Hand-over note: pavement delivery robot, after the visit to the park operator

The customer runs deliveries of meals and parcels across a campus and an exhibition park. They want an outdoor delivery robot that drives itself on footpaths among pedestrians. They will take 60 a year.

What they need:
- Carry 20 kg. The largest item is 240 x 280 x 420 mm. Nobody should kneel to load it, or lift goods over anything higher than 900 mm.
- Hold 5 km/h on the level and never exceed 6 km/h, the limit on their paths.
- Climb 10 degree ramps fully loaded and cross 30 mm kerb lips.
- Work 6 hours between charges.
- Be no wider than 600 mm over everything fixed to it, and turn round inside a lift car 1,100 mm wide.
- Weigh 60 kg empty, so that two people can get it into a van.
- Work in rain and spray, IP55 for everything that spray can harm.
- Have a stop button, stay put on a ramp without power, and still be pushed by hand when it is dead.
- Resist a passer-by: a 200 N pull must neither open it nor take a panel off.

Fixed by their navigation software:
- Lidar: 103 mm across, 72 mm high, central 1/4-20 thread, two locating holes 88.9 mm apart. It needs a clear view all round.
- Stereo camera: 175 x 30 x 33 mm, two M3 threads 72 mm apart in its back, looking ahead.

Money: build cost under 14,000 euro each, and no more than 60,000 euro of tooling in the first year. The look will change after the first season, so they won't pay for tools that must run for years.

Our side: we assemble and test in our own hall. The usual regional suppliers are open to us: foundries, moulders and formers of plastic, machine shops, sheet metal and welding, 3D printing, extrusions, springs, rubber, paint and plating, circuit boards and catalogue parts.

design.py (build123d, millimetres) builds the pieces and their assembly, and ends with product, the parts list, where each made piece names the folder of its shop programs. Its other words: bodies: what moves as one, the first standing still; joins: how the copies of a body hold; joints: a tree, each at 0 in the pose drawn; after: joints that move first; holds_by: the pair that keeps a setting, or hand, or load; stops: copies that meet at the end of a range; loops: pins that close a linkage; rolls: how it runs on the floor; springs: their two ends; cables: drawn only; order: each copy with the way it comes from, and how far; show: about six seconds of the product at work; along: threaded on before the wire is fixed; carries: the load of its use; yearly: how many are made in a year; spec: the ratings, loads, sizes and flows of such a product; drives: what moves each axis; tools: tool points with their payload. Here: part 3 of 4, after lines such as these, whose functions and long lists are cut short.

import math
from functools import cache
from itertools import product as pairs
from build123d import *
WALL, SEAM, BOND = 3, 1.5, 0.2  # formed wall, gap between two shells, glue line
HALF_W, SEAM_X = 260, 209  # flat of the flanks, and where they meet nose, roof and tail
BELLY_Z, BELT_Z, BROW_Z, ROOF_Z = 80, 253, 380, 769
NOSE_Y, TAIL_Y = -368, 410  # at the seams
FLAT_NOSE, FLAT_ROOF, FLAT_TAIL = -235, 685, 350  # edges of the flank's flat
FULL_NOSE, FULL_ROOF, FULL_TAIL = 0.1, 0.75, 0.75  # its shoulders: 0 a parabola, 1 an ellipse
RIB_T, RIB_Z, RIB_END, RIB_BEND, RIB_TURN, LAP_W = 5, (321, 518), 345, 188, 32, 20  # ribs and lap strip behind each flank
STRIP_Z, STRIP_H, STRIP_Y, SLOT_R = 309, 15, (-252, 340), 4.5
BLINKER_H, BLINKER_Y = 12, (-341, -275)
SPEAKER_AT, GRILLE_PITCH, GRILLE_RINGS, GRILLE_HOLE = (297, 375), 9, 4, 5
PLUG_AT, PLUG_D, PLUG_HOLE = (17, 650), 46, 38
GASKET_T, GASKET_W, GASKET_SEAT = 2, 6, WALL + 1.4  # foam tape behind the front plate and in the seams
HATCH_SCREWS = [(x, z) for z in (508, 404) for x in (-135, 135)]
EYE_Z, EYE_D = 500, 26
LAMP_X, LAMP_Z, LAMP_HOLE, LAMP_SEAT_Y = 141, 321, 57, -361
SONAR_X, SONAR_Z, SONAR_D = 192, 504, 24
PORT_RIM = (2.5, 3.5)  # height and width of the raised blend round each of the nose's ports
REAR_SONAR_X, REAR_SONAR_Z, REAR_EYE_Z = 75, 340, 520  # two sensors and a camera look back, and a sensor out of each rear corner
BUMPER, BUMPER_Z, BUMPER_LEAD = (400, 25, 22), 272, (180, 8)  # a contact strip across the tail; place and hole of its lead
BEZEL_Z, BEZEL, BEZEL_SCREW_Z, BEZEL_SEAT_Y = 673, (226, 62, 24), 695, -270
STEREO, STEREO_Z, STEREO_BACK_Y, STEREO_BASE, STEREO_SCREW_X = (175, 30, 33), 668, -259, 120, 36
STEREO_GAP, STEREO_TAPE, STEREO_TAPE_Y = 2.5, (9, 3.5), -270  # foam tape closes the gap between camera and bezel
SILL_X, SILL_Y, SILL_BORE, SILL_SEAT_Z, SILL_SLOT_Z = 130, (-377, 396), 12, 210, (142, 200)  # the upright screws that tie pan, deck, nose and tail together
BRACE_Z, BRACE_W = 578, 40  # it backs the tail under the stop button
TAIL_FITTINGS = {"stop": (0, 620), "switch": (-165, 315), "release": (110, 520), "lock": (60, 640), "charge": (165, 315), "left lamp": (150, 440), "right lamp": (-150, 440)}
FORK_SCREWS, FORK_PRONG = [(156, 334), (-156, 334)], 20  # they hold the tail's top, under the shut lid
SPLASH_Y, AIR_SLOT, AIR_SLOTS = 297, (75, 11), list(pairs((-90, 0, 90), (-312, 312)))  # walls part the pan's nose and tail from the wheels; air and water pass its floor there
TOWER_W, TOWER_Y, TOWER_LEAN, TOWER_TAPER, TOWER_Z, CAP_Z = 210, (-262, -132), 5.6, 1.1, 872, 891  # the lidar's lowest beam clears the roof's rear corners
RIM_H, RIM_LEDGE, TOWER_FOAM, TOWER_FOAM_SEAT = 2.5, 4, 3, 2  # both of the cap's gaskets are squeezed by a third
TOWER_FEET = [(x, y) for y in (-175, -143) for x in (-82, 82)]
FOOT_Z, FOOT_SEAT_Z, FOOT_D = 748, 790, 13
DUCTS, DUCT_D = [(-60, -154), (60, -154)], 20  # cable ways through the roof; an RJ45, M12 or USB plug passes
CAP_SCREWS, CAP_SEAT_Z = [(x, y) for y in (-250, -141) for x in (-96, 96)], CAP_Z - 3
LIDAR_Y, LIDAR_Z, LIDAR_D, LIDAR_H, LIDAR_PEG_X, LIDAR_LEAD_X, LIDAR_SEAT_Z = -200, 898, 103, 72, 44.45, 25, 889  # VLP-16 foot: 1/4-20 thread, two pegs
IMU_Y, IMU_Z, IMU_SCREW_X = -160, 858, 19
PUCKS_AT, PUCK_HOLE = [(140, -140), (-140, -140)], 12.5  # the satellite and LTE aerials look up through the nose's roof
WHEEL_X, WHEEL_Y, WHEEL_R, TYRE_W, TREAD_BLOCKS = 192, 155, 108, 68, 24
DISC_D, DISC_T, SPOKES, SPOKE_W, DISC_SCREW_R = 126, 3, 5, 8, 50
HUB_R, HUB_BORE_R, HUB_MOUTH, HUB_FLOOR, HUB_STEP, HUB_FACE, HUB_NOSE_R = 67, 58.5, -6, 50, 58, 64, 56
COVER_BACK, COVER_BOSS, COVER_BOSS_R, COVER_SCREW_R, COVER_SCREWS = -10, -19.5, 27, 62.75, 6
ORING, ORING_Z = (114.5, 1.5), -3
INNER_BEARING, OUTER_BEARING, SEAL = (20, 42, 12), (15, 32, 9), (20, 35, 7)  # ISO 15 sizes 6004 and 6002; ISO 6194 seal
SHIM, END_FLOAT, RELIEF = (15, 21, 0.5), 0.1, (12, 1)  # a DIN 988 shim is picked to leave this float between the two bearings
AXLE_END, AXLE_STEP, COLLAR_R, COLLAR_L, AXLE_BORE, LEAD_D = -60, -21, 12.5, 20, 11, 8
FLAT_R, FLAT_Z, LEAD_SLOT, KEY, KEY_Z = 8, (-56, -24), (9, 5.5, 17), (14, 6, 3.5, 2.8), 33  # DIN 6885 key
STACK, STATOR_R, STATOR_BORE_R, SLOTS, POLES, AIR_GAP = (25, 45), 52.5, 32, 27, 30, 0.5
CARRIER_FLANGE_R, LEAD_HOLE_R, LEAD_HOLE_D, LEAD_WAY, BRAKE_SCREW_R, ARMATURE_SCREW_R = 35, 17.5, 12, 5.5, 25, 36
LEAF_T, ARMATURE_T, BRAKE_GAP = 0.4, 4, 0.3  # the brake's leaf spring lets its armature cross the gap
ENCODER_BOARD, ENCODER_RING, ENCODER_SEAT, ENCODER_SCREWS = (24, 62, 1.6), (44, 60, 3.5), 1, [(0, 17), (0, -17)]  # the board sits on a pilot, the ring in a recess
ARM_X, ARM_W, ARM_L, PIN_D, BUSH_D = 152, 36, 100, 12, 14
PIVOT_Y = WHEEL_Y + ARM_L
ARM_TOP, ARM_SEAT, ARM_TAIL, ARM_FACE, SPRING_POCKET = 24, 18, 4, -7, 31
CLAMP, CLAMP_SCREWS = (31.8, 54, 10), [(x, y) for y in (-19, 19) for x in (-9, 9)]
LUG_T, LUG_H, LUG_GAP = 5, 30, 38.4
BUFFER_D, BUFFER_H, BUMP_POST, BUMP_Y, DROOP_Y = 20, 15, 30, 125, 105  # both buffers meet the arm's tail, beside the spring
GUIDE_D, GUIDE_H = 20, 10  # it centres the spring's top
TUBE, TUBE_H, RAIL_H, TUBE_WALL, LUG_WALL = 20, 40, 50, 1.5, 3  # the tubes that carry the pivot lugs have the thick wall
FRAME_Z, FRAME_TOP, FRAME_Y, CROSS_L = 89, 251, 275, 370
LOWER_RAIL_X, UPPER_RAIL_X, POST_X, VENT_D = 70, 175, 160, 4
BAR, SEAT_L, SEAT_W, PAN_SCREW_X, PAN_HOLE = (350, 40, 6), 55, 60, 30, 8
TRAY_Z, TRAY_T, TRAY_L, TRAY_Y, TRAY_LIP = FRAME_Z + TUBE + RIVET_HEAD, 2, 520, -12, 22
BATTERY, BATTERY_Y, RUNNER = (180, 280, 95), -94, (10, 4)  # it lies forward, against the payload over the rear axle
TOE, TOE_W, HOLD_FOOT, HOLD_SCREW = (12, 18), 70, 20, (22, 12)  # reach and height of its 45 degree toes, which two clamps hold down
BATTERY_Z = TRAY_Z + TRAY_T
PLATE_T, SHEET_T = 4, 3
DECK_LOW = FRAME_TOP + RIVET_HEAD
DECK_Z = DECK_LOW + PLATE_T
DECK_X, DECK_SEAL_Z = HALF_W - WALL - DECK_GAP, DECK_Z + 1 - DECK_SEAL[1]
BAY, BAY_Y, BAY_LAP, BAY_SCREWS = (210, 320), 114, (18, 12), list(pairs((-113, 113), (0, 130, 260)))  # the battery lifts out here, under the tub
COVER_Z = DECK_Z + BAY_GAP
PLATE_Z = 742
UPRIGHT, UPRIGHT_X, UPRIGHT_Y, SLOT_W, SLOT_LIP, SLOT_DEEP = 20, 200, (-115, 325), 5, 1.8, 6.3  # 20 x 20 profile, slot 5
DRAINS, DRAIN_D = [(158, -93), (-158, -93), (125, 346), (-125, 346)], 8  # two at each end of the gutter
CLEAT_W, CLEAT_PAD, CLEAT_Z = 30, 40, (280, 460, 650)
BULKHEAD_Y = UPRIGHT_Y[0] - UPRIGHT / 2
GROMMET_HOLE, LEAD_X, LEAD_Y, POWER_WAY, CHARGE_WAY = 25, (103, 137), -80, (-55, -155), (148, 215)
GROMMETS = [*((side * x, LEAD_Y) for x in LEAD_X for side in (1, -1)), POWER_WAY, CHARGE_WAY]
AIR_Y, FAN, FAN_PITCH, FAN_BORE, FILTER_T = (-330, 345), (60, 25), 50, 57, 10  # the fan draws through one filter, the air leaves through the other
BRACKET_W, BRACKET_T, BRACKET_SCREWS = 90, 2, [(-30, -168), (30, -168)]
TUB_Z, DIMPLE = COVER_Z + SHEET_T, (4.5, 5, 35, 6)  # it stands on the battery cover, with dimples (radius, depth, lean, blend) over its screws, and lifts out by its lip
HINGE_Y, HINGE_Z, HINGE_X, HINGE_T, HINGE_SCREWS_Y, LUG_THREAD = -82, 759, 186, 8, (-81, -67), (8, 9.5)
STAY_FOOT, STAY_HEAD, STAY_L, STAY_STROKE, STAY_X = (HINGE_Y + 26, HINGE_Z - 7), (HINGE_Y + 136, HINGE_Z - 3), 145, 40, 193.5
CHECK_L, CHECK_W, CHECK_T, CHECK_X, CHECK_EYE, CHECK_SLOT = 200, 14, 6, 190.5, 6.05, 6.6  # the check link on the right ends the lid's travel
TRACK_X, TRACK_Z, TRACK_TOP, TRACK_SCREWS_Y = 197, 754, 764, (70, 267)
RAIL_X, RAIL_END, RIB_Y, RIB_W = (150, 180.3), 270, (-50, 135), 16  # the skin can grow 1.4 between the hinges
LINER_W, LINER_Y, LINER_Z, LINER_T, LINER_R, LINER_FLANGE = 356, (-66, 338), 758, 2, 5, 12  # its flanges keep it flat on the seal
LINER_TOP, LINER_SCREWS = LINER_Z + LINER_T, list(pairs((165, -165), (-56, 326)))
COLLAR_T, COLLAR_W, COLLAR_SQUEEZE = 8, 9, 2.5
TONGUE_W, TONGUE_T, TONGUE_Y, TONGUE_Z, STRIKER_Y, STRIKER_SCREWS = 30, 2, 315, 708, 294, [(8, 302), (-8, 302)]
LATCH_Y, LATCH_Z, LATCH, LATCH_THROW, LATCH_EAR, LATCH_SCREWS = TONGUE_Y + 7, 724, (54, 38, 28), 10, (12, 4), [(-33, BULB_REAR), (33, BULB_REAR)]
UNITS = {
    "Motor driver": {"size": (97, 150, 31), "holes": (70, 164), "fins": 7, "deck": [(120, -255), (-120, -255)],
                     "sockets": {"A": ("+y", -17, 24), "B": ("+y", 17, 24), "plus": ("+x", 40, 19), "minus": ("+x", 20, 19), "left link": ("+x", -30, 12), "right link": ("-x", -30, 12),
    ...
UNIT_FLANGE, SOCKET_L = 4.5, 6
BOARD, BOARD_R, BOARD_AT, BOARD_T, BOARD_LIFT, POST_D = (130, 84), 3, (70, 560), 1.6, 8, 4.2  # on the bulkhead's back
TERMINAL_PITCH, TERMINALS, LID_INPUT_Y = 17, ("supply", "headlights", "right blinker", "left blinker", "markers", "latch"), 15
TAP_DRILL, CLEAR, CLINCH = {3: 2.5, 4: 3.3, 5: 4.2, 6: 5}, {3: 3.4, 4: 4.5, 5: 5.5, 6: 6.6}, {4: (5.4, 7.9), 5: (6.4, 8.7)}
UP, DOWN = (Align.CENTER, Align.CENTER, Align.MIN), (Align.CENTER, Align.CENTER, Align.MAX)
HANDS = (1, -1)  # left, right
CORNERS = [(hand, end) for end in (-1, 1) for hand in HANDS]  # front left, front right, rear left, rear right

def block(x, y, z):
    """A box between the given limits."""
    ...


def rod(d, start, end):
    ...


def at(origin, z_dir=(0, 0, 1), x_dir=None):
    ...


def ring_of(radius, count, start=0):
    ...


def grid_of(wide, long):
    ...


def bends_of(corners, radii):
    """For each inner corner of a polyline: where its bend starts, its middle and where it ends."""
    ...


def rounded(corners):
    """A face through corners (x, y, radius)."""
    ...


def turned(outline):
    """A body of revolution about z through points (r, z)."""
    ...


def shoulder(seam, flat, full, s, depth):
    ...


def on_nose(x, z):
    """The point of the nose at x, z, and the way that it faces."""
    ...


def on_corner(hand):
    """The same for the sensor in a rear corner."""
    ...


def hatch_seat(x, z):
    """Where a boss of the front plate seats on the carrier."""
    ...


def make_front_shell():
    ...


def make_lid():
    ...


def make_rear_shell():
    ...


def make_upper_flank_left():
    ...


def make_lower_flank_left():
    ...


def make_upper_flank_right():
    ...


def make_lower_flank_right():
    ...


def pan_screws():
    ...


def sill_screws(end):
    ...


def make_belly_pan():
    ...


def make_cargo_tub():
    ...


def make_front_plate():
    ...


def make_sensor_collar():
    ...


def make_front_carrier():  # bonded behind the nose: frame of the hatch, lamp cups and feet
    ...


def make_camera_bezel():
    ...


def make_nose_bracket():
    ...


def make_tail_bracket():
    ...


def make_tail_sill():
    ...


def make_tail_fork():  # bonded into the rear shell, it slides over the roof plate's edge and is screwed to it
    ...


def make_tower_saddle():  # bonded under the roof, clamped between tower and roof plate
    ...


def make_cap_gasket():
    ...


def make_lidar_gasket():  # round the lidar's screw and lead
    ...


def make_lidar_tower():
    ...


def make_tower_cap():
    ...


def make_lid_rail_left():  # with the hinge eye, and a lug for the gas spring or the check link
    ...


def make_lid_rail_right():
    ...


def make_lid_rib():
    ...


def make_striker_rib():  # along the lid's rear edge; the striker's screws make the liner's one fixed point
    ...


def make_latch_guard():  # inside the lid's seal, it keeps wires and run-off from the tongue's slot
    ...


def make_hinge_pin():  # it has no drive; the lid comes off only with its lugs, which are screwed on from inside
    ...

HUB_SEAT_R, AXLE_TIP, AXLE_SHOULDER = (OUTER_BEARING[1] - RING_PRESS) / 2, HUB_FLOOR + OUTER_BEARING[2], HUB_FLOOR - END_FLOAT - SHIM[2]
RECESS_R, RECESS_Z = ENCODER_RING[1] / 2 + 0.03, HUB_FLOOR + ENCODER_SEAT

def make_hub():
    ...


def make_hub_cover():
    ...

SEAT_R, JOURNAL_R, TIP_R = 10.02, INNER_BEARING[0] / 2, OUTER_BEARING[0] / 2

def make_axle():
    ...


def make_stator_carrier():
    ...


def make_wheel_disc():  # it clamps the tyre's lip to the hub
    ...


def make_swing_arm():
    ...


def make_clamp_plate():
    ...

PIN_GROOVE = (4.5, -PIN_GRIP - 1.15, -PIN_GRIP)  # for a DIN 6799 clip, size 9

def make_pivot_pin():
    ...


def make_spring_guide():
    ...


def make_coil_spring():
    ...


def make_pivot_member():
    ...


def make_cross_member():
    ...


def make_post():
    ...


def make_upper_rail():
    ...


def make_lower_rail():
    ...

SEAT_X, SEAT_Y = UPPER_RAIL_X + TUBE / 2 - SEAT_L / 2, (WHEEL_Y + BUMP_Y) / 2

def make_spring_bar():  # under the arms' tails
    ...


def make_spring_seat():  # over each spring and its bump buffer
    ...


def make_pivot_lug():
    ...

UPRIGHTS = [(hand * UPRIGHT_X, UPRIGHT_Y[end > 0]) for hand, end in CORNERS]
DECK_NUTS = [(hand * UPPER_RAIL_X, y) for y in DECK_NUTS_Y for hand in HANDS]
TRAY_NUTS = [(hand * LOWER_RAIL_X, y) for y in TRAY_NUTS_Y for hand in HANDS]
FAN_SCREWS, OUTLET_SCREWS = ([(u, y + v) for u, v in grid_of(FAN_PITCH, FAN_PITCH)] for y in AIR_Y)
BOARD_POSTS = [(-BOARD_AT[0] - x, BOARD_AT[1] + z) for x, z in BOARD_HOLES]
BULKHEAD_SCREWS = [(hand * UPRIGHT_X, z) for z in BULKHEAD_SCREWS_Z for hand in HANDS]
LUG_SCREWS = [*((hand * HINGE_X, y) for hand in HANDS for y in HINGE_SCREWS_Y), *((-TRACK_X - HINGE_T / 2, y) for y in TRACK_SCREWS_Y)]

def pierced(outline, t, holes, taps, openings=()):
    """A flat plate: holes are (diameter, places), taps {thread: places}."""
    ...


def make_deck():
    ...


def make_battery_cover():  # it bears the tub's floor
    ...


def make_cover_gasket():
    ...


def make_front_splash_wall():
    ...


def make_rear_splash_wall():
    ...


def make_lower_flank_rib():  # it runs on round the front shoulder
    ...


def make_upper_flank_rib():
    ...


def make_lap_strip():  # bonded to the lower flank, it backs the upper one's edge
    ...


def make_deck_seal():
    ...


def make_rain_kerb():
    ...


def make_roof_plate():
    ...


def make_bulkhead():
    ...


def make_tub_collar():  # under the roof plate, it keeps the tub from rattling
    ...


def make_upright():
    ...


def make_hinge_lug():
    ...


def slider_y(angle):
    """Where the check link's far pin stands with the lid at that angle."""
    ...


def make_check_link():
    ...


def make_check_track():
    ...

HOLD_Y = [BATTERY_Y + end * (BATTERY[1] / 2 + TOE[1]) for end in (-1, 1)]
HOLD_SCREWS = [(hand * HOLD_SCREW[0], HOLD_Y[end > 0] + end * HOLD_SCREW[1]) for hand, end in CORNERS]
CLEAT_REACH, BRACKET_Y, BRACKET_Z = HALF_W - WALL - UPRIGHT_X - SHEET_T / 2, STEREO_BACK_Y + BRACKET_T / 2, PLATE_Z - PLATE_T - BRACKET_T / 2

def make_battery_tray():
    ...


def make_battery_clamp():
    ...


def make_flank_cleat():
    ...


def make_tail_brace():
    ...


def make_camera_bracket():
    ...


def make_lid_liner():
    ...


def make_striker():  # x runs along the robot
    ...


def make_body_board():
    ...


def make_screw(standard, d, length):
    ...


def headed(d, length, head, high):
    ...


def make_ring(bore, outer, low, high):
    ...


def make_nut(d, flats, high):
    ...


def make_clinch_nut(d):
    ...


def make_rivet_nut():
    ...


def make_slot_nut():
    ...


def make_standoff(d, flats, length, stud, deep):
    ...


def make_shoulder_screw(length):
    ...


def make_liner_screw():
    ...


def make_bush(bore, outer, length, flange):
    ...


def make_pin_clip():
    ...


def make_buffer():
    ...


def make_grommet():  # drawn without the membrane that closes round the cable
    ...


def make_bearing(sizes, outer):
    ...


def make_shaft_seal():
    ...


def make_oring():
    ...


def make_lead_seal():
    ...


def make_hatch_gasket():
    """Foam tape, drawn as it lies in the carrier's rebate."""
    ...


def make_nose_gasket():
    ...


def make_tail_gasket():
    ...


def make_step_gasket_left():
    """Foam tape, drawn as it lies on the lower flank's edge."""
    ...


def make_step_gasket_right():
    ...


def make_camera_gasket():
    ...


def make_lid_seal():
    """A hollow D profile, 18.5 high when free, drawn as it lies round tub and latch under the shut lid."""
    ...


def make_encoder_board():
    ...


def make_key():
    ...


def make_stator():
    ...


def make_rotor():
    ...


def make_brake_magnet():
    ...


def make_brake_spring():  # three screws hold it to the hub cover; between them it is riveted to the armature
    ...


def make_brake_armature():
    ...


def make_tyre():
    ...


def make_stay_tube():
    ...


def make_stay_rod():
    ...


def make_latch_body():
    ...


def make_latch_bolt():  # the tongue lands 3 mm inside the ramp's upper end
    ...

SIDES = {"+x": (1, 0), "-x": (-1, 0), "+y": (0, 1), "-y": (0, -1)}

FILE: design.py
def socket_mouth(name, socket):
    """Where a lead leaves a unit, and which way, in the unit's own coordinates."""
    side, offset, height = UNITS[name]["sockets"][socket]
    (u, v), (wide, long, _) = SIDES[side], UNITS[name]["size"]
    return Vector(u * (wide / 2 + SOCKET_L) + abs(v) * offset, v * (long / 2 + SOCKET_L) + abs(u) * offset, height), Vector(u, v, 0)


@cache
def make_unit(name):
    unit = UNITS[name]
    wide, long, high = unit["size"]
    with BuildPart() as case:
        Box(wide, long, high, align=UP)
        fillet(case.edges().filter_by(Axis.Z), 3)
        Box(wide - 8, unit["holes"][1] + 10, UNIT_FLANGE, align=UP)
        if "fins" in unit:
            with Locations((0, 0, high)):
                with GridLocations((wide - 12) / unit["fins"], 0, unit["fins"], 1):
                    Box(5, long, 4, align=DOWN, mode=Mode.SUBTRACT)
        for socket in unit["sockets"]:
            mouth, way = socket_mouth(name, socket)
            with Locations(at(mouth, way, (0, 0, 1))):
                Box(10, 12, SOCKET_L + 1, align=DOWN)
        with Locations(*grid_of(*unit["holes"])):
            Cylinder(CLEAR[4] / 2, UNIT_FLANGE, align=UP, mode=Mode.SUBTRACT)
    return case.part


BATTERY_SOCKETS, BATTERY_SOCKET_Z = (POWER_WAY[0], -POWER_WAY[0], 78), 52  # power, charge, enable
CHARGE_FUSE, CHARGE_THREAD = (20, 56), (16, 8)  # the holder screws straight into the pack's charge socket


def make_battery():
    wide, long, high = BATTERY
    with BuildPart() as pack:
        add(block((-wide / 2, wide / 2), (-long / 2, long / 2), (RUNNER[1], high)))
        fillet(pack.edges().group_by(Axis.Z)[-1], 4)
        for side in HANDS:
            add(block((side * wide / 2, side * (wide / 2 - RUNNER[0])), (-long / 2, long / 2), (0, RUNNER[1])))
            with BuildSketch(Plane.YZ):
                Polygon(*((side * (long / 2 + y), z) for y, z in ((0, RUNNER[1]), (TOE[0], RUNNER[1]), (TOE[0], TOE[1] - TOE[0]), (0, TOE[1]))), align=None)
            extrude(amount=TOE_W / 2, both=True)
        with BuildSketch(Plane.YZ):  # the handle
            with Locations((0, high)):
                RectangleRounded(long - 30, 72, 14)
                RectangleRounded(long - 50, 56, 6, mode=Mode.SUBTRACT)
        extrude(amount=10, both=True)
        for x in BATTERY_SOCKETS:
            add(block((x - 11, x + 11), (0, long / 2 + SOCKET_L), (BATTERY_SOCKET_Z - 11, BATTERY_SOCKET_Z + 11)))
        with Locations(at((BATTERY_SOCKETS[1], long / 2 + SOCKET_L, BATTERY_SOCKET_Z), (0, 1, 0))):
            Hole(CHARGE_THREAD[0] / 2, CHARGE_THREAD[1])
    return pack.part


def make_charge_fuse():
    r, long = CHARGE_FUSE[0] / 2, CHARGE_FUSE[1]
    return turned([(0, -CHARGE_THREAD[1] + 1), (CHARGE_THREAD[0] / 2, -CHARGE_THREAD[1] + 1), (CHARGE_THREAD[0] / 2, 0), (r, 0), (r, long - 12), (r / 2, long), (0, long)])


def make_air_filter():  # drawn without its mat
    outline = RectangleRounded(FAN[0], FAN[0], 4)
    with BuildPart() as frame:
        add(pierced(outline, FILTER_T, [(FAN_BORE - 3, [(0, 0)]), (4.3, grid_of(FAN_PITCH, FAN_PITCH))], {}))
        with PolarLocations(0, 3, 0, 180):
            Box(FAN_BORE, 2, 2, align=UP)
    return frame.part


def make_puck():
    return turned([(0, -16), (6, -16), (6, 0), (24, 0), (24, 7), (20, 13), (10, 15), (0, 15)])


def make_fan():
    side, high = FAN
    with BuildPart() as fan:
        with BuildSketch():
            RectangleRounded(side, side, 4)
            Circle(FAN_BORE / 2, mode=Mode.SUBTRACT)
            with GridLocations(FAN_PITCH, FAN_PITCH, 2, 2):
                Circle(2.15, mode=Mode.SUBTRACT)
        extrude(amount=high)
        Cylinder(15.5, high - 2, align=UP)
        with PolarLocations(22, 3):
            Box(15, 3, 3, align=UP)
        with Locations((0, 0, 13)):
            with PolarLocations(20.5, 7):
                Box(12, 1, 18, rotation=(40, 0, 0))
    return fan.part


def make_lidar_body():
    r = LIDAR_D / 2
    with BuildPart() as body:
        add(turned([(0, 0), (r - 3, 0), (r - 2, 5), (r, 6), (r, LIDAR_H - 18), (0, LIDAR_H - 18)]))
        Cylinder(6.35 / 2, 9, align=UP, mode=Mode.SUBTRACT)
        with Locations((-LIDAR_PEG_X, 0), (LIDAR_PEG_X, 0)):
            Cylinder(2.05, 5, align=UP, mode=Mode.SUBTRACT)
        with Locations((LIDAR_LEAD_X, 0)):
            Cylinder(6, 5, align=DOWN)
    return body.part


def make_lidar_top():
    r, low = LIDAR_D / 2, LIDAR_H - 18
    with BuildPart() as top:
        add(turned([(0, low), (r, low), (r, low + 6), (r - 1, low + 6.5), (r, low + 7), (r, LIDAR_H - 1.5), (r - 1.5, LIDAR_H), (14, LIDAR_H), (14, LIDAR_H - 0.5), (0, LIDAR_H - 0.5)]))
        with Locations(*((x, y, LIDAR_H) for x, y in ring_of(r + 3, 4, 45))):  # scallops in the rim
            Cylinder(8, 3, align=DOWN, mode=Mode.SUBTRACT)
    return top.part


def make_imu():
    with BuildPart() as unit:
        Box(28, 32, 14, align=UP)
        Box(48, 20, 2, align=UP)
        with Locations((-IMU_SCREW_X, 0), (IMU_SCREW_X, 0)):
            Cylinder(1.6, 2, align=UP, mode=Mode.SUBTRACT)
    return unit.part


def make_stereo_camera():
    wide, high, deep = STEREO
    with BuildPart() as camera:
        with BuildSketch():
            SlotOverall(wide, high)
        extrude(amount=deep)
        fillet(camera.faces().sort_by(Axis.Z)[-1].edges(), 2)
        with Locations((-STEREO_BASE / 2, 0, deep), (STEREO_BASE / 2, 0, deep)):
            Cone(6, 10, 2.5, align=DOWN, mode=Mode.SUBTRACT)
        with Locations((-STEREO_BASE / 2, 0, deep - 9), (STEREO_BASE / 2, 0, deep - 9)):
            Sphere(8)
        with Locations((-STEREO_SCREW_X, 0), (STEREO_SCREW_X, 0)):
            Cylinder(1.5, 7, align=UP, mode=Mode.SUBTRACT)
    return camera.part


def make_eye_camera():
    r = EYE_D / 2
    return turned([(0, -30), (r, -30), (r, 1), (r - 1, 2), (r - 3, 2), (r - 4, 0), (r - 8, 1.6), (0, 2)])


def make_sonar():
    r = SONAR_D / 2
    return turned([(0, -22), (r - 3, -22), (r, -14), (r, 0.4), (r + 1.5, 0.4), (r + 1, 2), (r - 3.5, 2.4), (r - 4, 1.6), (0, 1.6)])


def make_headlight():
    with BuildPart() as lamp:
        add(turned([(0, -14), (5, -14), (5, 0), (22, 0), (26, 6), (26, 19), (0, 19)]))
        with Locations(*((x, y, 19) for x, y in [(0, 0), *ring_of(16, 6)])):  # a reflector for each LED
            Cone(2.5, 7.5, 7, align=DOWN, mode=Mode.SUBTRACT)
    return lamp.part


def make_headlight_lens():
    with BuildPart() as lens:
        with BuildSketch(Plane.XZ):
            with BuildLine():
                Polyline((0, 25), (0, 19), (26, 19), (26, 21))
                TangentArc((0, 25), (26, 21), tangent=(1, 0))
            make_face()
        revolve(axis=Axis.Z)
    return lens.part


def make_light_strip():
    with BuildPart() as strip:
        with BuildSketch():
            RectangleRounded(STRIP_Y[1] - STRIP_Y[0] - 2, STRIP_H - BOND, SLOT_R)
        extrude(amount=-7)
        chamfer(strip.faces().sort_by(Axis.Z)[-1].edges(), 0.8)
    return strip.part


def make_blinker():
    """A flexible strip, drawn as it lies in the left front corner, about its own middle height."""
    edge = lambda depth: [(HALF_W - depth - (HALF_W - depth - SEAM_X) * s * s, shoulder(NOSE_Y, FLAT_NOSE, FULL_NOSE, s, depth)) for s in (0.1, 0.3, 0.5, 0.7, 0.9)]
    with BuildPart() as blinker:
        with BuildSketch():
            with BuildLine():
                outer, inner = Spline(*edge(0.5)), Spline(*edge(7))
                Line(outer @ 0, inner @ 0)
                Line(outer @ 1, inner @ 1)
            make_face()
        extrude(amount=BLINKER_H, both=True)
        with BuildSketch(Plane.YZ):
            with Locations((sum(BLINKER_Y) / 2, 0)):
                RectangleRounded(BLINKER_Y[1] - BLINKER_Y[0] - BOND, BLINKER_H - BOND, SLOT_R)
        extrude(amount=HALF_W, mode=Mode.INTERSECT)
    return blinker.part


def make_speaker():
    return turned([(44, 0), (44, 3), (40, 4), (24, 14), (24, 22), (0, 22), (0, 5), (10, 8), (14, 10), (39.5, 1), (39.5, 0)])


def make_blanking_plug():
    r = PLUG_HOLE / 2
    with BuildPart() as plug:
        add(turned([(0, 3), (12, 2.8), (PLUG_D / 2 - 1, 1.8), (PLUG_D / 2, 0), (r - 0.1, 0), (r - 0.1, -WALL - 0.1), (r + 0.35, -WALL - 1.5), (r - 0.6, -10), (r - 1.4, -10), (r - 1.4, 0), (0, 0)]))
        with PolarLocations(r, 8):  # slots between the fingers
            Box(6, 3, 12, align=DOWN, mode=Mode.SUBTRACT)
    return plug.part


def make_stop_body():
    return turned([(0, -13), (11, -13), (11, 0), (14.75, 0), (14.75, 10), (13.5, 11), (9.2, 11), (9.2, 5), (0, 5)])


def make_stop_head():
    with BuildPart() as head:
        with BuildSketch(Plane.XZ):
            add(rounded([(0, 10.2, 0), (9, 10.2, 0), (9, 20, 0), (20, 20, 1.5), (20, 39, 9.5), (0, 39, 0)]))
        revolve(axis=Axis.Z)
    return head.part


def make_stop_contacts():
    with BuildPart() as contacts:
        add(block((-14.75, 14.75), (-14.75, 14.75), (-19, -13)))
        with Locations((-5, 0, -19), (5, 0, -19)):
            Box(9.7, 38, 28, align=DOWN)
    return contacts.part


def make_key_fitting(deep):
    """A key switch or key cylinder for the tail, with its key out."""
    with BuildPart() as fitting:
        add(turned([(0, -deep), (11, -deep), (11, 0), (15, 0), (15, 7.5), (13.5, 9), (9.5, 9), (9.5, 10), (0, 10)]))
        with Locations((0, 0, 10)):
            Box(2, 8, 6, align=DOWN, mode=Mode.SUBTRACT)
    return fitting.part


def make_charge_socket():
    return turned([(0, -28), (11, -28), (11, 0), (15, 0), (15, 3), (13, 3), (13, 13), (12, 14), (0, 14)])


def make_bumper_strip():
    long, high, deep = BUMPER
    with BuildPart() as strip:
        with BuildSketch(Plane.YZ):
            add(rounded([(0, -high / 2, 0), (deep, -high / 2, 11), (deep, high / 2, 11), (0, high / 2, 0)]))
        extrude(amount=long / 2, both=True)
        add(rod(BUMPER_LEAD[1] - BOND, (BUMPER_LEAD[0], 0, 0), (BUMPER_LEAD[0], -2 * WALL, 0)))
    return strip.part


def make_tail_lamp():
    return turned([(0, -28), (11, -28), (11, 0), (24, 0), (24, 5), (19, 9), (10, 11), (0, 11.5)])


# ---------------------------------------------------------------- where the pieces sit

SCREWS = {  # those not named for liquid thread lock are bought with a nylon locking patch
    "Disc screw, thread lock": ("ISO7380", 4, 10), "Cover screw, thread lock": ("ISO7380", 4, 12), "Brake screw, thread lock": ("ISO4762", 4, 12), "Armature screw, thread lock": ("ISO7380", 4, 6),
    "Encoder screw, thread lock": ("ISO7380", 3, 8), "Clamp screw, thread lock": ("ISO4762", 6, 25), "Tray screw": ("ISO7380", 6, 16), "Deck screw": ("ISO7380", 6, 20), "Battery screw": ("ISO4762", 5, 10),
    "Upright screw": ("ISO4762", 5, 16), "Roof screw": ("ISO7380", 5, 16), "Unit screw, thread lock": ("ISO7380", 4, 8), "Fan screw": ("ISO4762", 4, 40), "Filter screw": ("ISO4762", 4, 16),
    "Bulkhead screw": ("ISO7380", 5, 10), "Board screw": ("ISO7380", 3, 8), "Lug screw": ("ISO7380", 4, 10), "Latch screw": ("ISO7380", 4, 8), "Bracket screw, thread lock": ("ISO7380", 4, 6),
    "Camera screw, thread lock": ("ISO7380", 3, 8), "Pan screw": ("ISO7380", 6, 10), "Cleat screw": ("ISO7380", 5, 8), "Sill screw": ("ISO4762", 5, 55), "Tower screw": ("ISO4762", 5, 55),
    "Cap screw": ("ISO7380", 4, 25), "Bezel screw": ("ISO7380", 4, 16), "Plate screw": ("ISO4762", 5, 16), "Battery cover screw": ("ISO4762", 4, 10), "Brace screw": ("ISO7380", 5, 8), "Fork screw": ("ISO7380", 5, 12),
    "Guide screw": ("ISO7380", 6, 16), "Striker screw": ("ISO7380", 4, 12),
}
X, Y, Z = Vector(1, 0, 0), Vector(0, 1, 0), Vector(0, 0, 1)
WASHER_T, SMALL_WASHER_T = 1.6, 1

WHEELS = [at((hand * WHEEL_X, end * WHEEL_Y, WHEEL_R), X * hand, -Z) for hand, end in CORNERS]
ARMS = [at((hand * ARM_X, end * PIVOT_Y, WHEEL_R), Z, X * -end) for hand, end in CORNERS]
PINS = [at((hand * (ARM_X + LUG_GAP / 2 + LUG_T), end * PIVOT_Y, WHEEL_R), X * hand, Z) for hand, end in CORNERS]
CLAMPS = [arm * Pos(0, ARM_L, -FLAT_R - CLAMP[2]) for arm in ARMS]
RAIL_Z = FRAME_TOP - RAIL_H
SPRING_FOOT_Z, SPRING_TOP_Z = WHEEL_R + ARM_SEAT, RAIL_Z - BAR[2]
ALONG, PANEL, PANEL_BACK = Rot(0, 0, 90), at((0, BULKHEAD_Y - PLATE_T, 0), -Y, X), at((0, BULKHEAD_Y, 0), Y, -X)
MOUNTS = {"deck": Pos(0, 0, DECK_Z), "front": PANEL, "back": PANEL_BACK}
UNIT_PLACES = {name: [mount * Pos(*place) for where, mount in MOUNTS.items() for place in unit.get(where, [])] for name, unit in UNITS.items()}
CLEATS = [at((hand * UPRIGHT_X, UPRIGHT_Y[end > 0] - end * UPRIGHT / 2, z), Y * -end, X * hand) for z in CLEAT_Z for hand, end in CORNERS]
BULKHEAD_FIXINGS = [at((x, BULKHEAD_Y, z), -Y, X) for x, z in BULKHEAD_SCREWS]
BRACE_FIXINGS = [at((hand * UPRIGHT_X, UPRIGHT_Y[1] + UPRIGHT / 2, BRACE_Z), Y, X) for hand in HANDS]
HINGES = [at((hand * RAIL_X[1], HINGE_Y, HINGE_Z), X * hand) for hand in HANDS]
STAY_PINS = [at((HINGE_X + HINGE_T / 2, *end), X) for end in (STAY_FOOT, STAY_HEAD)]
CHECK_PIN, SLIDER = at((-HINGE_X - HINGE_T / 2, *STAY_HEAD), -X), at((-CHECK_X - CHECK_T, slider_y(0), TRACK_Z), -X)
STAY_WAY = (Vector(0, *STAY_HEAD) - Vector(0, *STAY_FOOT)).normalized()
STAY_SHUT = math.dist(STAY_FOOT, STAY_HEAD)
LAMPS = [at((hand * LAMP_X, LAMP_SEAT_Y, LAMP_Z), -Y) for hand in HANDS]
PORTS = [at(*on_nose(hand * SONAR_X, SONAR_Z)) for hand in HANDS]
SONARS = [*(port * Pos(0, 0, PORT_RIM[0] - 0.4) for port in PORTS), *(at((hand * REAR_SONAR_X, TAIL_Y, REAR_SONAR_Z), Y) for hand in HANDS), *(at(*on_corner(hand)) for hand in HANDS)]  # nose, tail, rear corners
REAR_EYE, PACK_FUSE = at((0, TAIL_Y, REAR_EYE_Z), Y), at((BATTERY_SOCKETS[1], BATTERY_Y + BATTERY[1] / 2 + SOCKET_L, BATTERY_Z + BATTERY_SOCKET_Z), Y)
HATCH_SEATS = [at((x, hatch_seat(x, z), z), -Y) for x, z in HATCH_SCREWS]
TAIL = {name: at((x, TAIL_Y, z), Y, X) for name, (x, z) in TAIL_FITTINGS.items()}
EYE, SPEAKER = at(on_nose(0, EYE_Z)[0] - Y * PORT_RIM[0], -Y), at((WALL - HALF_W, *SPEAKER_AT), X)
SILLS = [*sill_screws(-1), *sill_screws(1)]
LIDAR, PUCKS, FLIP = Pos(0, LIDAR_Y, LIDAR_Z), [Pos(x, y, PLATE_Z) for x, y in PUCKS_AT], Rot(180, 0, 0)
SEAMS = [Pos(hand * (SEAM_X + (GASKET_T - SEAM) / 2), 0) for hand in HANDS]


def screw(name):
    return make_screw(*SCREWS[name])


if __name__ == "__main__":
    cross_member, pivot_member, post, upper_rail, lower_rail = make_cross_member(), make_pivot_member(), make_post(), make_upper_rail(), make_lower_rail()
    spring_bar, spring_seat, pivot_lug = make_spring_bar(), make_spring_seat(), make_pivot_lug()
    swing_arm, clamp_plate, pivot_pin, pin_clip, coil_spring, arm_bush = make_swing_arm(), make_clamp_plate(), make_pivot_pin(), make_pin_clip(), make_coil_spring(), make_bush(PIN_D, BUSH_D, 12, 20)
    axle, key, stator_carrier, stator, rotor, hub, hub_cover, wheel_disc = make_axle(), make_key(), make_stator_carrier(), make_stator(), make_rotor(), make_hub(), make_hub_cover(), make_wheel_disc()
    tyre, oring, shaft_seal, lead_seal, encoder_board = make_tyre(), make_oring(), make_shaft_seal(), make_lead_seal(), make_encoder_board()
    brake_magnet, brake_spring, brake_armature = make_brake_magnet(), make_brake_spring(), make_brake_armature()
    buffer, buffer_post, rivet_nut, grommet, slot_nut, upright = make_buffer(), make_standoff(6, 10, BUMP_POST, 10, 12), make_rivet_nut(), make_grommet(), make_slot_nut(), make_upright()
    battery_clamp, flank_cleat, hinge_lug, lid_rib, hinge_bush = make_battery_clamp(), make_flank_cleat(), make_hinge_lug(), make_lid_rib(), make_bush(6, 8, 8, 12)
    lower_flank_rib, upper_flank_rib, lap_strip, nose_gasket, tail_gasket = make_lower_flank_rib(), make_upper_flank_rib(), make_lap_strip(), make_nose_gasket(), make_tail_gasket()
    air_filter, board_standoff, hinge_pin, stay_screw = make_air_filter(), make_ring(3, POST_D, 0, PLATE_T + BOARD_LIFT), make_hinge_pin(), make_shoulder_screw(7)
    spring_guide, liner_screw, sensor_collar = make_spring_guide(), make_liner_screw(), make_sensor_collar()
    headlight, headlight_lens, sonar, light_strip, blinker, blanking_plug = make_headlight(), make_headlight_lens(), make_sonar(), make_light_strip(), make_blinker(), make_blanking_plug()
    tail_lamp, tapping_screw, large_washer, insert = make_tail_lamp(), headed(2.9, 9.5, 5.6, 2.4), make_ring(6.4, 18, 0, WASHER_T), make_ring(5, 6, -10, 0)
    assembly = Compound(children=[
        *[Pos(0, end * (FRAME_Y + TUBE / 2), FRAME_Z) * pivot_member for end in (-1, 1)],  # Pivot member
        *[Pos(0, end * (FRAME_Y + TUBE / 2), FRAME_TOP - TUBE_H) * cross_member for end in (-1, 1)],  # Cross member
        *[at((hand * POST_X, end * (FRAME_Y + TUBE), (FRAME_Z + FRAME_TOP) / 2), Y * -end, Z) * post for hand, end in CORNERS],  # Post
        *[Pos(hand * UPPER_RAIL_X, 0, RAIL_Z) * ALONG * upper_rail for hand in HANDS],  # Upper rail
        *[Pos(hand * LOWER_RAIL_X, 0, FRAME_Z) * ALONG * lower_rail for hand in HANDS],  # Lower rail
        *[Pos(0, end * DROOP_Y, FRAME_Z - BAR[2]) * spring_bar for end in (-1, 1)],  # Spring bar
        *[at((hand * SEAT_X, end * SEAT_Y, SPRING_TOP_Z), Z, X * hand) * spring_seat for hand, end in CORNERS],  # Spring seat
        *[at((hand * ARM_X + (side * (LUG_GAP + LUG_T) - LUG_T) / 2, end * PIVOT_Y, WHEEL_R), X, Y * end) * pivot_lug for hand, end in CORNERS for side in HANDS],  # Pivot lug
        *[Pos(x, y, z) * rivet_nut for places, z in ((TRAY_NUTS, FRAME_Z + TUBE), (DECK_NUTS, FRAME_TOP)) for x, y in places],  # Rivet nut
        *[Pos(hand * ARM_X, end * BUMP_Y, SPRING_TOP_Z) * FLIP * buffer_post for hand, end in CORNERS],  # Buffer post
        *[Pos(hand * ARM_X, end * BUMP_Y, SPRING_TOP_Z - BUMP_POST) * FLIP * buffer for hand, end in CORNERS],  # Bump buffer
        *[Pos(hand * ARM_X, end * DROOP_Y, FRAME_Z) * buffer for hand, end in CORNERS],  # Droop buffer
        *[Pos(hand * ARM_X, end * WHEEL_Y, SPRING_TOP_Z) * FLIP * spring_guide for hand, end in CORNERS],  # Spring guide
        *[Pos(hand * ARM_X, end * WHEEL_Y, SPRING_TOP_Z - GUIDE_H) * FLIP * screw("Guide screw") for hand, end in CORNERS],  # Guide screw
        *[Pos(hand * ARM_X, end * WHEEL_Y, SPRING_FOOT_Z) * coil_spring for hand, end in CORNERS],  # Coil spring
        *[arm * swing_arm for arm in ARMS],  # Swing arm
        *[arm * at((side * ARM_W / 2, 0, 0), X * side) * arm_bush for arm in ARMS for side in HANDS],  # Arm bush
        *[pin * pivot_pin for pin in PINS],  # Pivot pin
        *[pin * Pos(0, 0, PIN_GROOVE[1] + 0.025) * pin_clip for pin in PINS],  # Pin clip
        *[place * clamp_plate for place in CLAMPS],  # Clamp plate
        *[place * Pos(x, y) * FLIP * screw("Clamp screw, thread lock") for place in CLAMPS for x, y in CLAMP_SCREWS],  # Clamp screw, thread lock
        *[wheel * axle for wheel in WHEELS],  # Axle
        *[wheel * at((KEY[2] - JOURNAL_R, 0, KEY_Z), -X, Z) * key for wheel in WHEELS],  # Key
        *[wheel * stator_carrier for wheel in WHEELS],  # Stator carrier
        *[wheel * stator for wheel in WHEELS],  # Motor stator
        *[wheel * Pos(0, 0, STACK[1]) * encoder_board for wheel in WHEELS],  # Encoder board
        *[wheel * Pos(x, y, STACK[1] + ENCODER_BOARD[2]) * screw("Encoder screw, thread lock") for wheel in WHEELS for x, y in ENCODER_SCREWS],  # Encoder screw, thread lock
        *[wheel * make_ring(*ENCODER_RING[:2], RECESS_Z - ENCODER_RING[2], RECESS_Z) for wheel in WHEELS],  # Encoder ring
        *[wheel * rotor for wheel in WHEELS],  # Motor rotor
        *[wheel * hub for wheel in WHEELS],  # Hub
        *[wheel * hub_cover for wheel in WHEELS],  # Hub cover
        *[wheel * Pos(0, 0, ORING_Z) * oring for wheel in WHEELS],  # Cover O-ring
        *[wheel * Pos(0, 0, COVER_BOSS) * shaft_seal for wheel in WHEELS],  # Shaft seal
        *[wheel * Pos(0, 0, -INNER_BEARING[2]) * make_bearing(INNER_BEARING, False) for wheel in WHEELS],  # Cover bearing inner ring
        *[wheel * Pos(0, 0, -INNER_BEARING[2]) * make_bearing(INNER_BEARING, True) for wheel in WHEELS],  # Cover bearing outer ring
        *[wheel * Pos(0, 0, HUB_FLOOR) * make_bearing(OUTER_BEARING, False) for wheel in WHEELS],  # Hub bearing inner ring
        *[wheel * Pos(0, 0, HUB_FLOOR) * make_bearing(OUTER_BEARING, True) for wheel in WHEELS],  # Hub bearing outer ring
        *[wheel * make_ring(*SHIM[:2], AXLE_SHOULDER, AXLE_SHOULDER + SHIM[2]) for wheel in WHEELS],  # Shim
        *[wheel * Pos(0, 0, AXLE_END) * lead_seal for wheel in WHEELS],  # Lead seal
        *[wheel * Pos(x, y, COVER_BACK) * FLIP * screw("Cover screw, thread lock") for wheel in WHEELS for x, y in ring_of(COVER_SCREW_R, COVER_SCREWS)],  # Cover screw, thread lock
        *[wheel * brake_magnet for wheel in WHEELS],  # Brake magnet
        *[wheel * Pos(x, y, COLLAR_L - 4) * FLIP * screw("Brake screw, thread lock") for wheel in WHEELS for x, y in ring_of(BRAKE_SCREW_R, 3, 60)],  # Brake screw, thread lock
        *[wheel * brake_spring for wheel in WHEELS],  # Brake spring
        *[wheel * brake_armature for wheel in WHEELS],  # Brake armature
        *[wheel * Pos(x, y, LEAF_T) * screw("Armature screw, thread lock") for wheel in WHEELS for x, y in ring_of(ARMATURE_SCREW_R, 3)],  # Armature screw, thread lock
        *[wheel * tyre for wheel in WHEELS],  # Tyre
        *[wheel * Pos(0, 0, HUB_FACE) * wheel_disc for wheel in WHEELS],  # Wheel disc
        *[wheel * Pos(x, y, HUB_FACE + DISC_T) * screw("Disc screw, thread lock") for wheel in WHEELS for x, y in ring_of(DISC_SCREW_R, SPOKES)],  # Disc screw, thread lock
        Pos(0, TRAY_Y, TRAY_Z) * make_battery_tray(),  # Battery tray-1
        *[Pos(x, y, TRAY_Z) * FLIP * make_clinch_nut(5) for x, y in HOLD_SCREWS],  # Tray nut
        *[Pos(x, y, BATTERY_Z) * screw("Tray screw") for x, y in TRAY_NUTS],  # Tray screw
        Pos(0, BATTERY_Y, BATTERY_Z) * make_battery(),  # Battery-1
        PACK_FUSE * make_charge_fuse(),  # Charge fuse-1
        *[at((0, HOLD_Y[end > 0], BATTERY_Z), Z, Y * -end) * battery_clamp for end in (-1, 1)],  # Battery clamp
        *[Pos(x, y, BATTERY_Z + SHEET_T) * screw("Battery screw") for x, y in HOLD_SCREWS],  # Battery screw
        Pos(0, 0, DECK_LOW) * make_deck(),  # Deck-1
        *[Pos(x, y, DECK_Z) * screw("Deck screw") for x, y in DECK_NUTS],  # Deck screw
        Pos(0, 0, DECK_SEAL_Z) * make_deck_seal(),  # Deck seal-1
        Pos(0, 0, DECK_Z) * make_cover_gasket(),  # Cover gasket-1
        Pos(0, 0, COVER_Z) * make_battery_cover(),  # Battery cover-1
        *[Pos(x, y, TUB_Z) * screw("Battery cover screw") for x, y in BAY_SCREWS],  # Battery cover screw
        *[Pos(x, y, z) * grommet for places, z in ((GROMMETS, DECK_Z), (DUCTS, PLATE_Z)) for x, y in places],  # Grommet
        *[place * make_unit("Motor driver") for place in UNIT_PLACES["Motor driver"]],  # Motor driver
        UNIT_PLACES["Contactor"][0] * make_unit("Contactor"),  # Contactor-1
        UNIT_PLACES["Breaker"][0] * make_unit("Breaker"),  # Breaker-1
        UNIT_PLACES["Fuse box"][0] * make_unit("Fuse box"),  # Fuse box-1
        UNIT_PLACES["Computer converter"][0] * make_unit("Computer converter"),  # Computer converter-1
        UNIT_PLACES["Router converter"][0] * make_unit("Router converter"),  # Router converter-1
        UNIT_PLACES["Computer"][0] * make_unit("Computer"),  # Computer-1
        UNIT_PLACES["Router"][0] * make_unit("Router"),  # Router-1
        UNIT_PLACES["Lidar box"][0] * make_unit("Lidar box"),  # Lidar box-1
        UNIT_PLACES["Body converter"][0] * make_unit("Body converter"),  # Body converter-1
        UNIT_PLACES["Safety relay"][0] * make_unit("Safety relay"),  # Safety relay-1
        UNIT_PLACES["Amplifier"][0] * make_unit("Amplifier"),  # Amplifier-1
        UNIT_PLACES["Brake relay"][0] * make_unit("Brake relay"),  # Brake relay-1
        UNIT_PLACES["Release buffer"][0] * make_unit("Release buffer"),  # Release buffer-1
        UNIT_PLACES["Charge diode"][0] * make_unit("Charge diode"),  # Charge diode-1
        UNIT_PLACES["Sensor hub"][0] * make_unit("Sensor hub"),  # Sensor hub-1
        *[place * Pos(x, y, UNIT_FLANGE) * screw("Unit screw, thread lock") for name, unit in UNITS.items() for place in UNIT_PLACES[name] for x, y in grid_of(*unit["holes"])],  # Unit screw, thread lock
        *[Pos(0, y, DECK_Z) * air_filter for y in AIR_Y],  # Air filter
        Pos(0, AIR_Y[0], DECK_Z + FILTER_T) * make_fan(),  # Fan-1
        *[Pos(x, y, DECK_Z + FILTER_T + FAN[1]) * screw("Fan screw") for x, y in FAN_SCREWS],  # Fan screw
        *[Pos(x, y, DECK_Z + FILTER_T) * screw("Filter screw") for x, y in OUTLET_SCREWS],  # Filter screw
        *[Pos(x, y, DECK_Z) * upright for x, y in UPRIGHTS],  # Upright
        *[Pos(x, y, DECK_LOW) * FLIP * screw("Upright screw") for x, y in UPRIGHTS],  # Upright screw
        *[place * Pos(0, 0, -SLOT_LIP) * ALONG * slot_nut for place in CLEATS + BULKHEAD_FIXINGS + BRACE_FIXINGS],  # Slot nut
        PANEL * Pos(0, 0, -PLATE_T) * make_bulkhead(),  # Bulkhead-1
        *[place * Pos(0, 0, PLATE_T) * make_ring(5.3, 10, 0, SMALL_WASHER_T) for place in BULKHEAD_FIXINGS],  # Bulkhead washer
        *[place * Pos(0, 0, PLATE_T + SMALL_WASHER_T) * screw("Bulkhead screw") for place in BULKHEAD_FIXINGS],  # Bulkhead screw
        BRACE_FIXINGS[0] * Pos(-UPRIGHT_X, 0) * make_tail_brace(),  # Tail brace-1
        *[place * Pos(0, 0, SHEET_T) * screw("Brace screw") for place in BRACE_FIXINGS],  # Brace screw
        *[PANEL * Pos(x, z) * FLIP * board_standoff for x, z in BOARD_POSTS],  # Board standoff
        PANEL_BACK * Pos(*BOARD_AT, BOARD_LIFT) * make_body_board(),  # Body board-1
        *[PANEL_BACK * Pos(-x, z, BOARD_LIFT + BOARD_T) * screw("Board screw") for x, z in BOARD_POSTS],  # Board screw
        Pos(0, 0, PLATE_Z - PLATE_T) * make_roof_plate(),  # Roof plate-1
        *[Pos(x, y, PLATE_Z) * screw("Roof screw") for x, y in UPRIGHTS],  # Roof screw
        *[Pos(x, y, PLATE_Z - PLATE_T) * FLIP * make_clinch_nut(5) for x, y in TOWER_FEET],  # Roof nut
        Pos(0, 0, PLATE_Z) * make_rain_kerb(),  # Rain kerb-1
        Pos(0, 0, PLATE_Z) * make_lid_seal(),  # Lid seal-1
        Location() * make_latch_guard(),  # Latch guard-1
        PUCKS[0] * make_puck(),  # Satellite aerial-1
        PUCKS[1] * make_puck(),  # LTE aerial-1
        *[Pos(x, y) * make_ring(DRAIN_D - 2, DRAIN_D, PLATE_Z - 500, PLATE_Z) for x, y in DRAINS],  # Drain hose
        *[at((hand * HINGE_X - HINGE_T / 2, 0, 0), X, Y) * hinge_lug for hand in HANDS],  # Hinge lug
        *[at((hand * (HINGE_X - HINGE_T / 2), HINGE_Y, HINGE_Z), X * -hand) * hinge_bush for hand in HANDS],  # Hinge bush
        *[Pos(x, y, PLATE_Z - PLATE_T) * FLIP * screw("Lug screw") for x, y in LUG_SCREWS],  # Lug screw
        at((-TRACK_X - HINGE_T, 0, 0), X, Y) * make_check_track(),  # Check track-1
        Pos(0, LATCH_Y, LATCH_Z) * make_latch_body(),  # Latch body-1
        Pos(0, LATCH_Y, LATCH_Z) * make_latch_bolt(),  # Latch bolt-1
        *[Pos(x, y, PLATE_Z - PLATE_T - LATCH_EAR[1]) * FLIP * screw("Latch screw") for x, y in LATCH_SCREWS],  # Latch screw
        ALONG * make_camera_bracket(),  # Camera bracket-1
        at((0, STEREO_BACK_Y + BRACKET_T, BEZEL_SCREW_Z), Y) * make_clinch_nut(4),  # Bracket nut-1
        *[Pos(x, y, BRACKET_Z - BRACKET_T / 2) * FLIP * screw("Bracket screw, thread lock") for x, y in BRACKET_SCREWS],  # Bracket screw, thread lock
        at((0, STEREO_BACK_Y, STEREO_Z), -Y, X) * make_stereo_camera(),  # Stereo camera-1
        at((0, STEREO_TAPE_Y, STEREO_Z), -Y, X) * make_camera_gasket(),  # Camera gasket-1
        *[at((hand * STEREO_SCREW_X, STEREO_BACK_Y + BRACKET_T, STEREO_Z), Y) * screw("Camera screw, thread lock") for hand in HANDS],  # Camera screw, thread lock
        Location() * make_cargo_tub(),  # Cargo tub-1
        Pos(0, 0, PLATE_Z - PLATE_T - COLLAR_T) * make_tub_collar(),  # Tub collar-1
        Location() * make_lid(),  # Lid-1
        Location() * make_lid_rail_left(),  # Left lid rail-1
        Location() * make_lid_rail_right(),  # Right lid rail-1
        *[Pos(0, y) * lid_rib for y in RIB_Y],  # Lid rib
        Location() * make_striker_rib(),  # Striker rib-1
        Pos(0, sum(LINER_Y) / 2) * make_lid_liner(),  # Lid liner-1
        *[Pos(x, y, LINER_TOP) * FLIP * make_ring(4, 5, -6, 0) for x, y in LINER_SCREWS],  # Liner insert
        *[Pos(x, y, LINER_TOP) * FLIP * liner_screw for x, y in LINER_SCREWS],  # Liner screw
        ALONG * make_striker(),  # Striker-1
        *[Pos(x, y, LINER_TOP) * FLIP * make_ring(4, 5, -8, 0) for x, y in STRIKER_SCREWS],  # Striker insert
        *[Pos(x, y, LINER_Z - TONGUE_T) * FLIP * screw("Striker screw") for x, y in STRIKER_SCREWS],  # Striker screw
        *[place * insert for place in (STAY_PINS[1], CHECK_PIN)],  # Lid insert
        *[place * hinge_pin for place in HINGES],  # Hinge pin
        *[place * stay_screw for place in (*STAY_PINS, CHECK_PIN)],  # Stay screw
        at((-CHECK_X - CHECK_T, *STAY_HEAD), X, (0, slider_y(0) - STAY_HEAD[0], TRACK_Z - STAY_HEAD[1])) * make_check_link(),  # Check link-1
        SLIDER * make_shoulder_screw(10),  # Slider screw-1
        at((STAY_X, *STAY_FOOT), X, -STAY_WAY) * Pos(-STAY_L, 0, 0) * make_stay_rod(),  # Gas spring rod-1
        at((STAY_X, *STAY_HEAD), X, -STAY_WAY) * make_stay_tube(),  # Gas spring tube-1
        Location() * make_belly_pan(),  # Belly pan-1
        Location() * make_nose_bracket(),  # Nose bracket-1
        Location() * make_tail_bracket(),  # Tail bracket-1
        at((0, -SPLASH_Y, 0), -Y, X) * make_front_splash_wall(),  # Front splash wall-1
        at((0, SPLASH_Y, 0), Y, -X) * make_rear_splash_wall(),  # Rear splash wall-1
        *[Pos(x, y, BELLY_Z) * FLIP * large_washer for x, y in pan_screws()],  # Pan washer
        *[Pos(x, y, BELLY_Z - WASHER_T) * FLIP * screw("Pan screw") for x, y in pan_screws()],  # Pan screw
        Location() * make_lower_flank_left(),  # Left lower flank-1
        Location() * make_lower_flank_right(),  # Right lower flank-1
        Location() * make_upper_flank_left(),  # Left upper flank-1
        Location() * make_upper_flank_right(),  # Right upper flank-1
        *[at((0, 0, RIB_Z[0] + RIB_T * (hand < 0)), Z * hand, X * hand) * lower_flank_rib for hand in HANDS],  # Lower flank rib
        *[at((0, 0, RIB_Z[1] + RIB_T * (hand < 0)), Z * hand, X * hand) * upper_flank_rib for hand in HANDS],  # Upper flank rib
        *[at((hand * (HALF_W - 1.5 * WALL) - WALL / 2, 0, 0), X, Y) * lap_strip for hand in HANDS],  # Lap strip
        Location() * make_step_gasket_left(),  # Left step gasket-1
        Location() * make_step_gasket_right(),  # Right step gasket-1
        *[place * nose_gasket for place in SEAMS],  # Nose gasket
        *[place * tail_gasket for place in SEAMS],  # Tail gasket
        *[place * flank_cleat for place in CLEATS],  # Flank cleat
        *[place * Pos(0, 0, SHEET_T) * screw("Cleat screw") for place in CLEATS],  # Cleat screw
        *[at((hand * (HALF_W + 0.5), sum(STRIP_Y) / 2, STRIP_Z), X * hand, Y) * light_strip for hand in HANDS],  # Light strip
        *[at((0, 0, STRIP_Z), Z * hand, X * hand) * blinker for hand in HANDS],  # Blinker
        *[at((hand * HALF_W, *PLUG_AT), X * hand) * blanking_plug for hand in HANDS],  # Blanking plug
        SPEAKER * make_speaker(),  # Speaker-1
        *[place * Pos(0, 0, -PLATE_T) * FLIP * make_nut(12, 18, 6) for place in PUCKS],  # Aerial nut
        Location() * make_front_shell(),  # Front shell-1
        Location() * make_front_carrier(),  # Front carrier-1
        Location() * make_camera_bezel(),  # Camera bezel-1
        Location() * make_tower_saddle(),  # Tower saddle-1
        at((0, BEZEL_SEAT_Y, BEZEL_SCREW_Z), -Y) * screw("Bezel screw"),  # Bezel screw-1
        *[place * headlight for place in LAMPS],  # Headlight
        *[place * headlight_lens for place in LAMPS],  # Headlight lens
        *[place * Pos(0, 0, -WALL) * FLIP * make_nut(10, 16, 5) for place in LAMPS],  # Headlight nut
        *[place * sonar for place in SONARS],  # Ultrasonic sensor
        *[place * sensor_collar for place in PORTS],  # Sensor collar
        Location() * make_front_plate(),  # Front plate-1
        Location() * make_hatch_gasket(),  # Hatch gasket-1
        EYE * make_eye_camera(),  # Front camera-1
        *[place * insert for place in HATCH_SEATS],  # Plate insert
        *[place * Pos(0, 0, 6) * screw("Plate screw") for place in HATCH_SEATS],  # Plate screw
        *[Pos(x, y, DECK_Z) * FLIP * insert for x, y in SILLS],  # Sill insert
        *[Pos(x, y, SILL_SEAT_Z) * FLIP * screw("Sill screw") for x, y in SILLS],  # Sill screw
        Location() * make_rear_shell(),  # Rear shell-1
        Location() * make_tail_sill(),  # Tail sill-1
        Location() * make_tail_fork(),  # Tail fork-1
        REAR_EYE * make_eye_camera(),  # Rear camera-1
        Pos(0, TAIL_Y, BUMPER_Z) * make_bumper_strip(),  # Bumper strip-1
        *[Pos(x, y, PLATE_Z - PLATE_T) * insert for x, y in FORK_SCREWS],  # Fork insert
        *[Pos(x, y, PLATE_Z) * screw("Fork screw") for x, y in FORK_SCREWS],  # Fork screw
        TAIL["stop"] * make_stop_body(),  # Emergency stop body-1
        TAIL["stop"] * make_stop_head(),  # Emergency stop head-1
        TAIL["stop"] * make_stop_contacts(),  # Emergency stop contacts-1
        TAIL["switch"] * make_key_fitting(42),  # Main switch-1
        TAIL["release"] * make_key_fitting(42),  # Brake release switch-1
        TAIL["lock"] * make_key_fitting(28),  # Latch key cylinder-1
        TAIL["charge"] * make_charge_socket(),  # Charge socket-1
        *[TAIL[name] * tail_lamp for name in ("left lamp", "right lamp")],  # Tail lamp
        *[place * make_ring(22, 29, -WALL - 6, -WALL) for place in TAIL.values()],  # Panel nut
        Location() * make_lidar_tower(),  # Lidar tower-1
        *[Pos(x, y, FOOT_SEAT_Z) * screw("Tower screw") for x, y in TOWER_FEET],  # Tower screw
        *[Pos(x, y, TOWER_Z) * make_ring(4, 5, -8, 0) for x, y in CAP_SCREWS],  # Tower insert
        Pos(0, IMU_Y, IMU_Z) * make_imu(),  # Inertial unit-1
        *[Pos(hand * IMU_SCREW_X, IMU_Y, IMU_Z + 2) * tapping_screw for hand in HANDS],  # Inertial unit screw
        Location() * make_tower_cap(),  # Tower cap-1
        Pos(0, 0, TOWER_Z + RIM_H + TOWER_FOAM_SEAT - TOWER_FOAM) * make_cap_gasket(),  # Cap gasket-1
        LIDAR * Pos(0, 0, -TOWER_FOAM_SEAT) * make_lidar_gasket(),  # Lidar gasket-1

        *[Pos(x, y, CAP_SEAT_Z) * screw("Cap screw") for x, y in CAP_SCREWS],  # Cap screw
        LIDAR * make_lidar_body(),  # Lidar-1
        LIDAR * make_lidar_top(),  # Lidar top-1
        Pos(0, LIDAR_Y, LIDAR_SEAT_Z) * FLIP * headed(6.35, 15.9, 11.1, 3.4),  # Lidar screw-1
    ])


# ---------------------------------------------------------------- cables

def xyz(point):
    return [round(value, 3) for value in Vector(point)]


def socket(name, which, nth=0):
    return UNIT_PLACES[name][nth] * Pos(socket_mouth(name, which)[0])


def terminal(name, shift=0):
    """The mouth of a keyed header of the body board; that of the lid's switches is on its end."""
    x, y = (BOARD[0] / 2, LID_INPUT_Y) if name == "lid" else ((TERMINALS.index(name) - (len(TERMINALS) - 1) / 2) * TERMINAL_PITCH + shift, -BOARD[1] / 2)
    return PANEL_BACK * Pos(BOARD_AT[0] + x, BOARD_AT[1] + y, BOARD_LIFT + BOARD_T + 4)


def run(body, d, start, *corners):
    """Points along a cable with bends of three diameters; a corner is a place, or names the coordinates that change."""
    points = [start.position]
    for corner in corners:
        points.append(corner.position if isinstance(corner, Location) else Vector(*(corner.get(axis, old) for axis, old in zip("xyz", points[-1]))))
    ways = [(b - a).normalized() for a, b in zip(points, points[1:])]
    through = [[body, xyz(points[0]), xyz(ways[0])]]
    for (begin, _, end), before, after in zip(bends_of(points, [3.05 * d] * len(points)), ways, ways[1:]):
        through += [[body, xyz(begin), xyz(before)], [body, xyz(end), xyz(after)]]
    return [*through, [body, xyz(points[-1]), xyz(ways[-1])]]


def cable(d, colour, start, *corners):
    return {"d": d, "finish": f"{colour} rubber", "through": run("chassis", d, start, *corners)}


def under(d, colour, start, z, end):
    """A lead between two sockets that face the same way: out to that height, across, and back."""
    return cable(d, colour, start, {"z": z}, {"x": end.position.X, "y": end.position.Y}, end)


def motor_leads(n):
    """Phases, encoder and brake meet in the hollow axle; their lead runs in a free bend to the deck, and on to the driver."""
    (hand, end), wheel, arm, sheath = CORNERS[n], WHEELS[n], f"{PLACES[n]} arm", -8
    cores = ((2.8, "yellow", 0, [(0, 5), (LEAD_HOLE_R, 22.5), (36.5, 22.5)]), (2.5, "grey", 2.8, [(0, 5), (LEAD_HOLE_R, 22.5), (LEAD_HOLE_R, STACK[1])]), (2, "red", -2.8, [(0, 10), (30, 10)]))
    inside = [{"d": d, "finish": f"{colour} rubber", "through": run(arm, d, *(wheel * Pos(r, y, z) for r, z in ((0, sheath), *way)))} for d, colour, y, way in cores]
    x, plug = hand * LEAD_X[end > 0], socket("Motor driver", "AB"[hand * end > 0], hand < 0)
    fixed = [Pos(x, 30, WHEEL_R), {"y": LEAD_Y}] if end > 0 else [Pos(x, LEAD_Y, 180)]
    return [*inside, {"d": LEAD_D, "finish": "black rubber", "through": run(arm, LEAD_D, wheel * Pos(0, 0, sheath), {"x": hand * LEAD_X[0]}, {"y": end * (WHEEL_Y - 26)}) + run("chassis", LEAD_D, *fixed, {"z": plug.position.Z}, plug)}]


def battery_lead(n, shift=0):
    return Pos(BATTERY_SOCKETS[n] + shift, BATTERY_Y + BATTERY[1] / 2 + SOCKET_L, BATTERY_Z + BATTERY_SOCKET_Z)


def into(end, *axes):
    """The last corners of a lead: it lines up with a socket along those axes in turn."""
    return [*({axis: getattr(end.position, axis.upper()) for axis in names} for names in axes), end]


def behind(place, depth, shift=0):
    """The last two corners of a cable that ends on the back of a fitting."""
    return place * Pos(shift, 0, -depth - 24), place * Pos(shift, 0, -depth)


PLACES = ["front left", "front right", "rear left", "rear right"]
BLINKER_BACK = (HALF_W - 7 - (HALF_W - 7 - SEAM_X) / 4, shoulder(NOSE_Y, FLAT_NOSE, FULL_NOSE, 0.5, 7), STRIP_Z)
STRIP_BACK = HALF_W - 6.5


# ---------------------------------------------------------------- the product

def copies(name, count, nth=0):
    """The nth set of that many copies."""
    return [f"{name}-{nth * count + k + 1}" for k in range(count)]


def made(name, material, finish, folder=None):
    return {name: {"folder": folder or name.lower().replace(" ", "_"), "material": material, "finish": finish}}
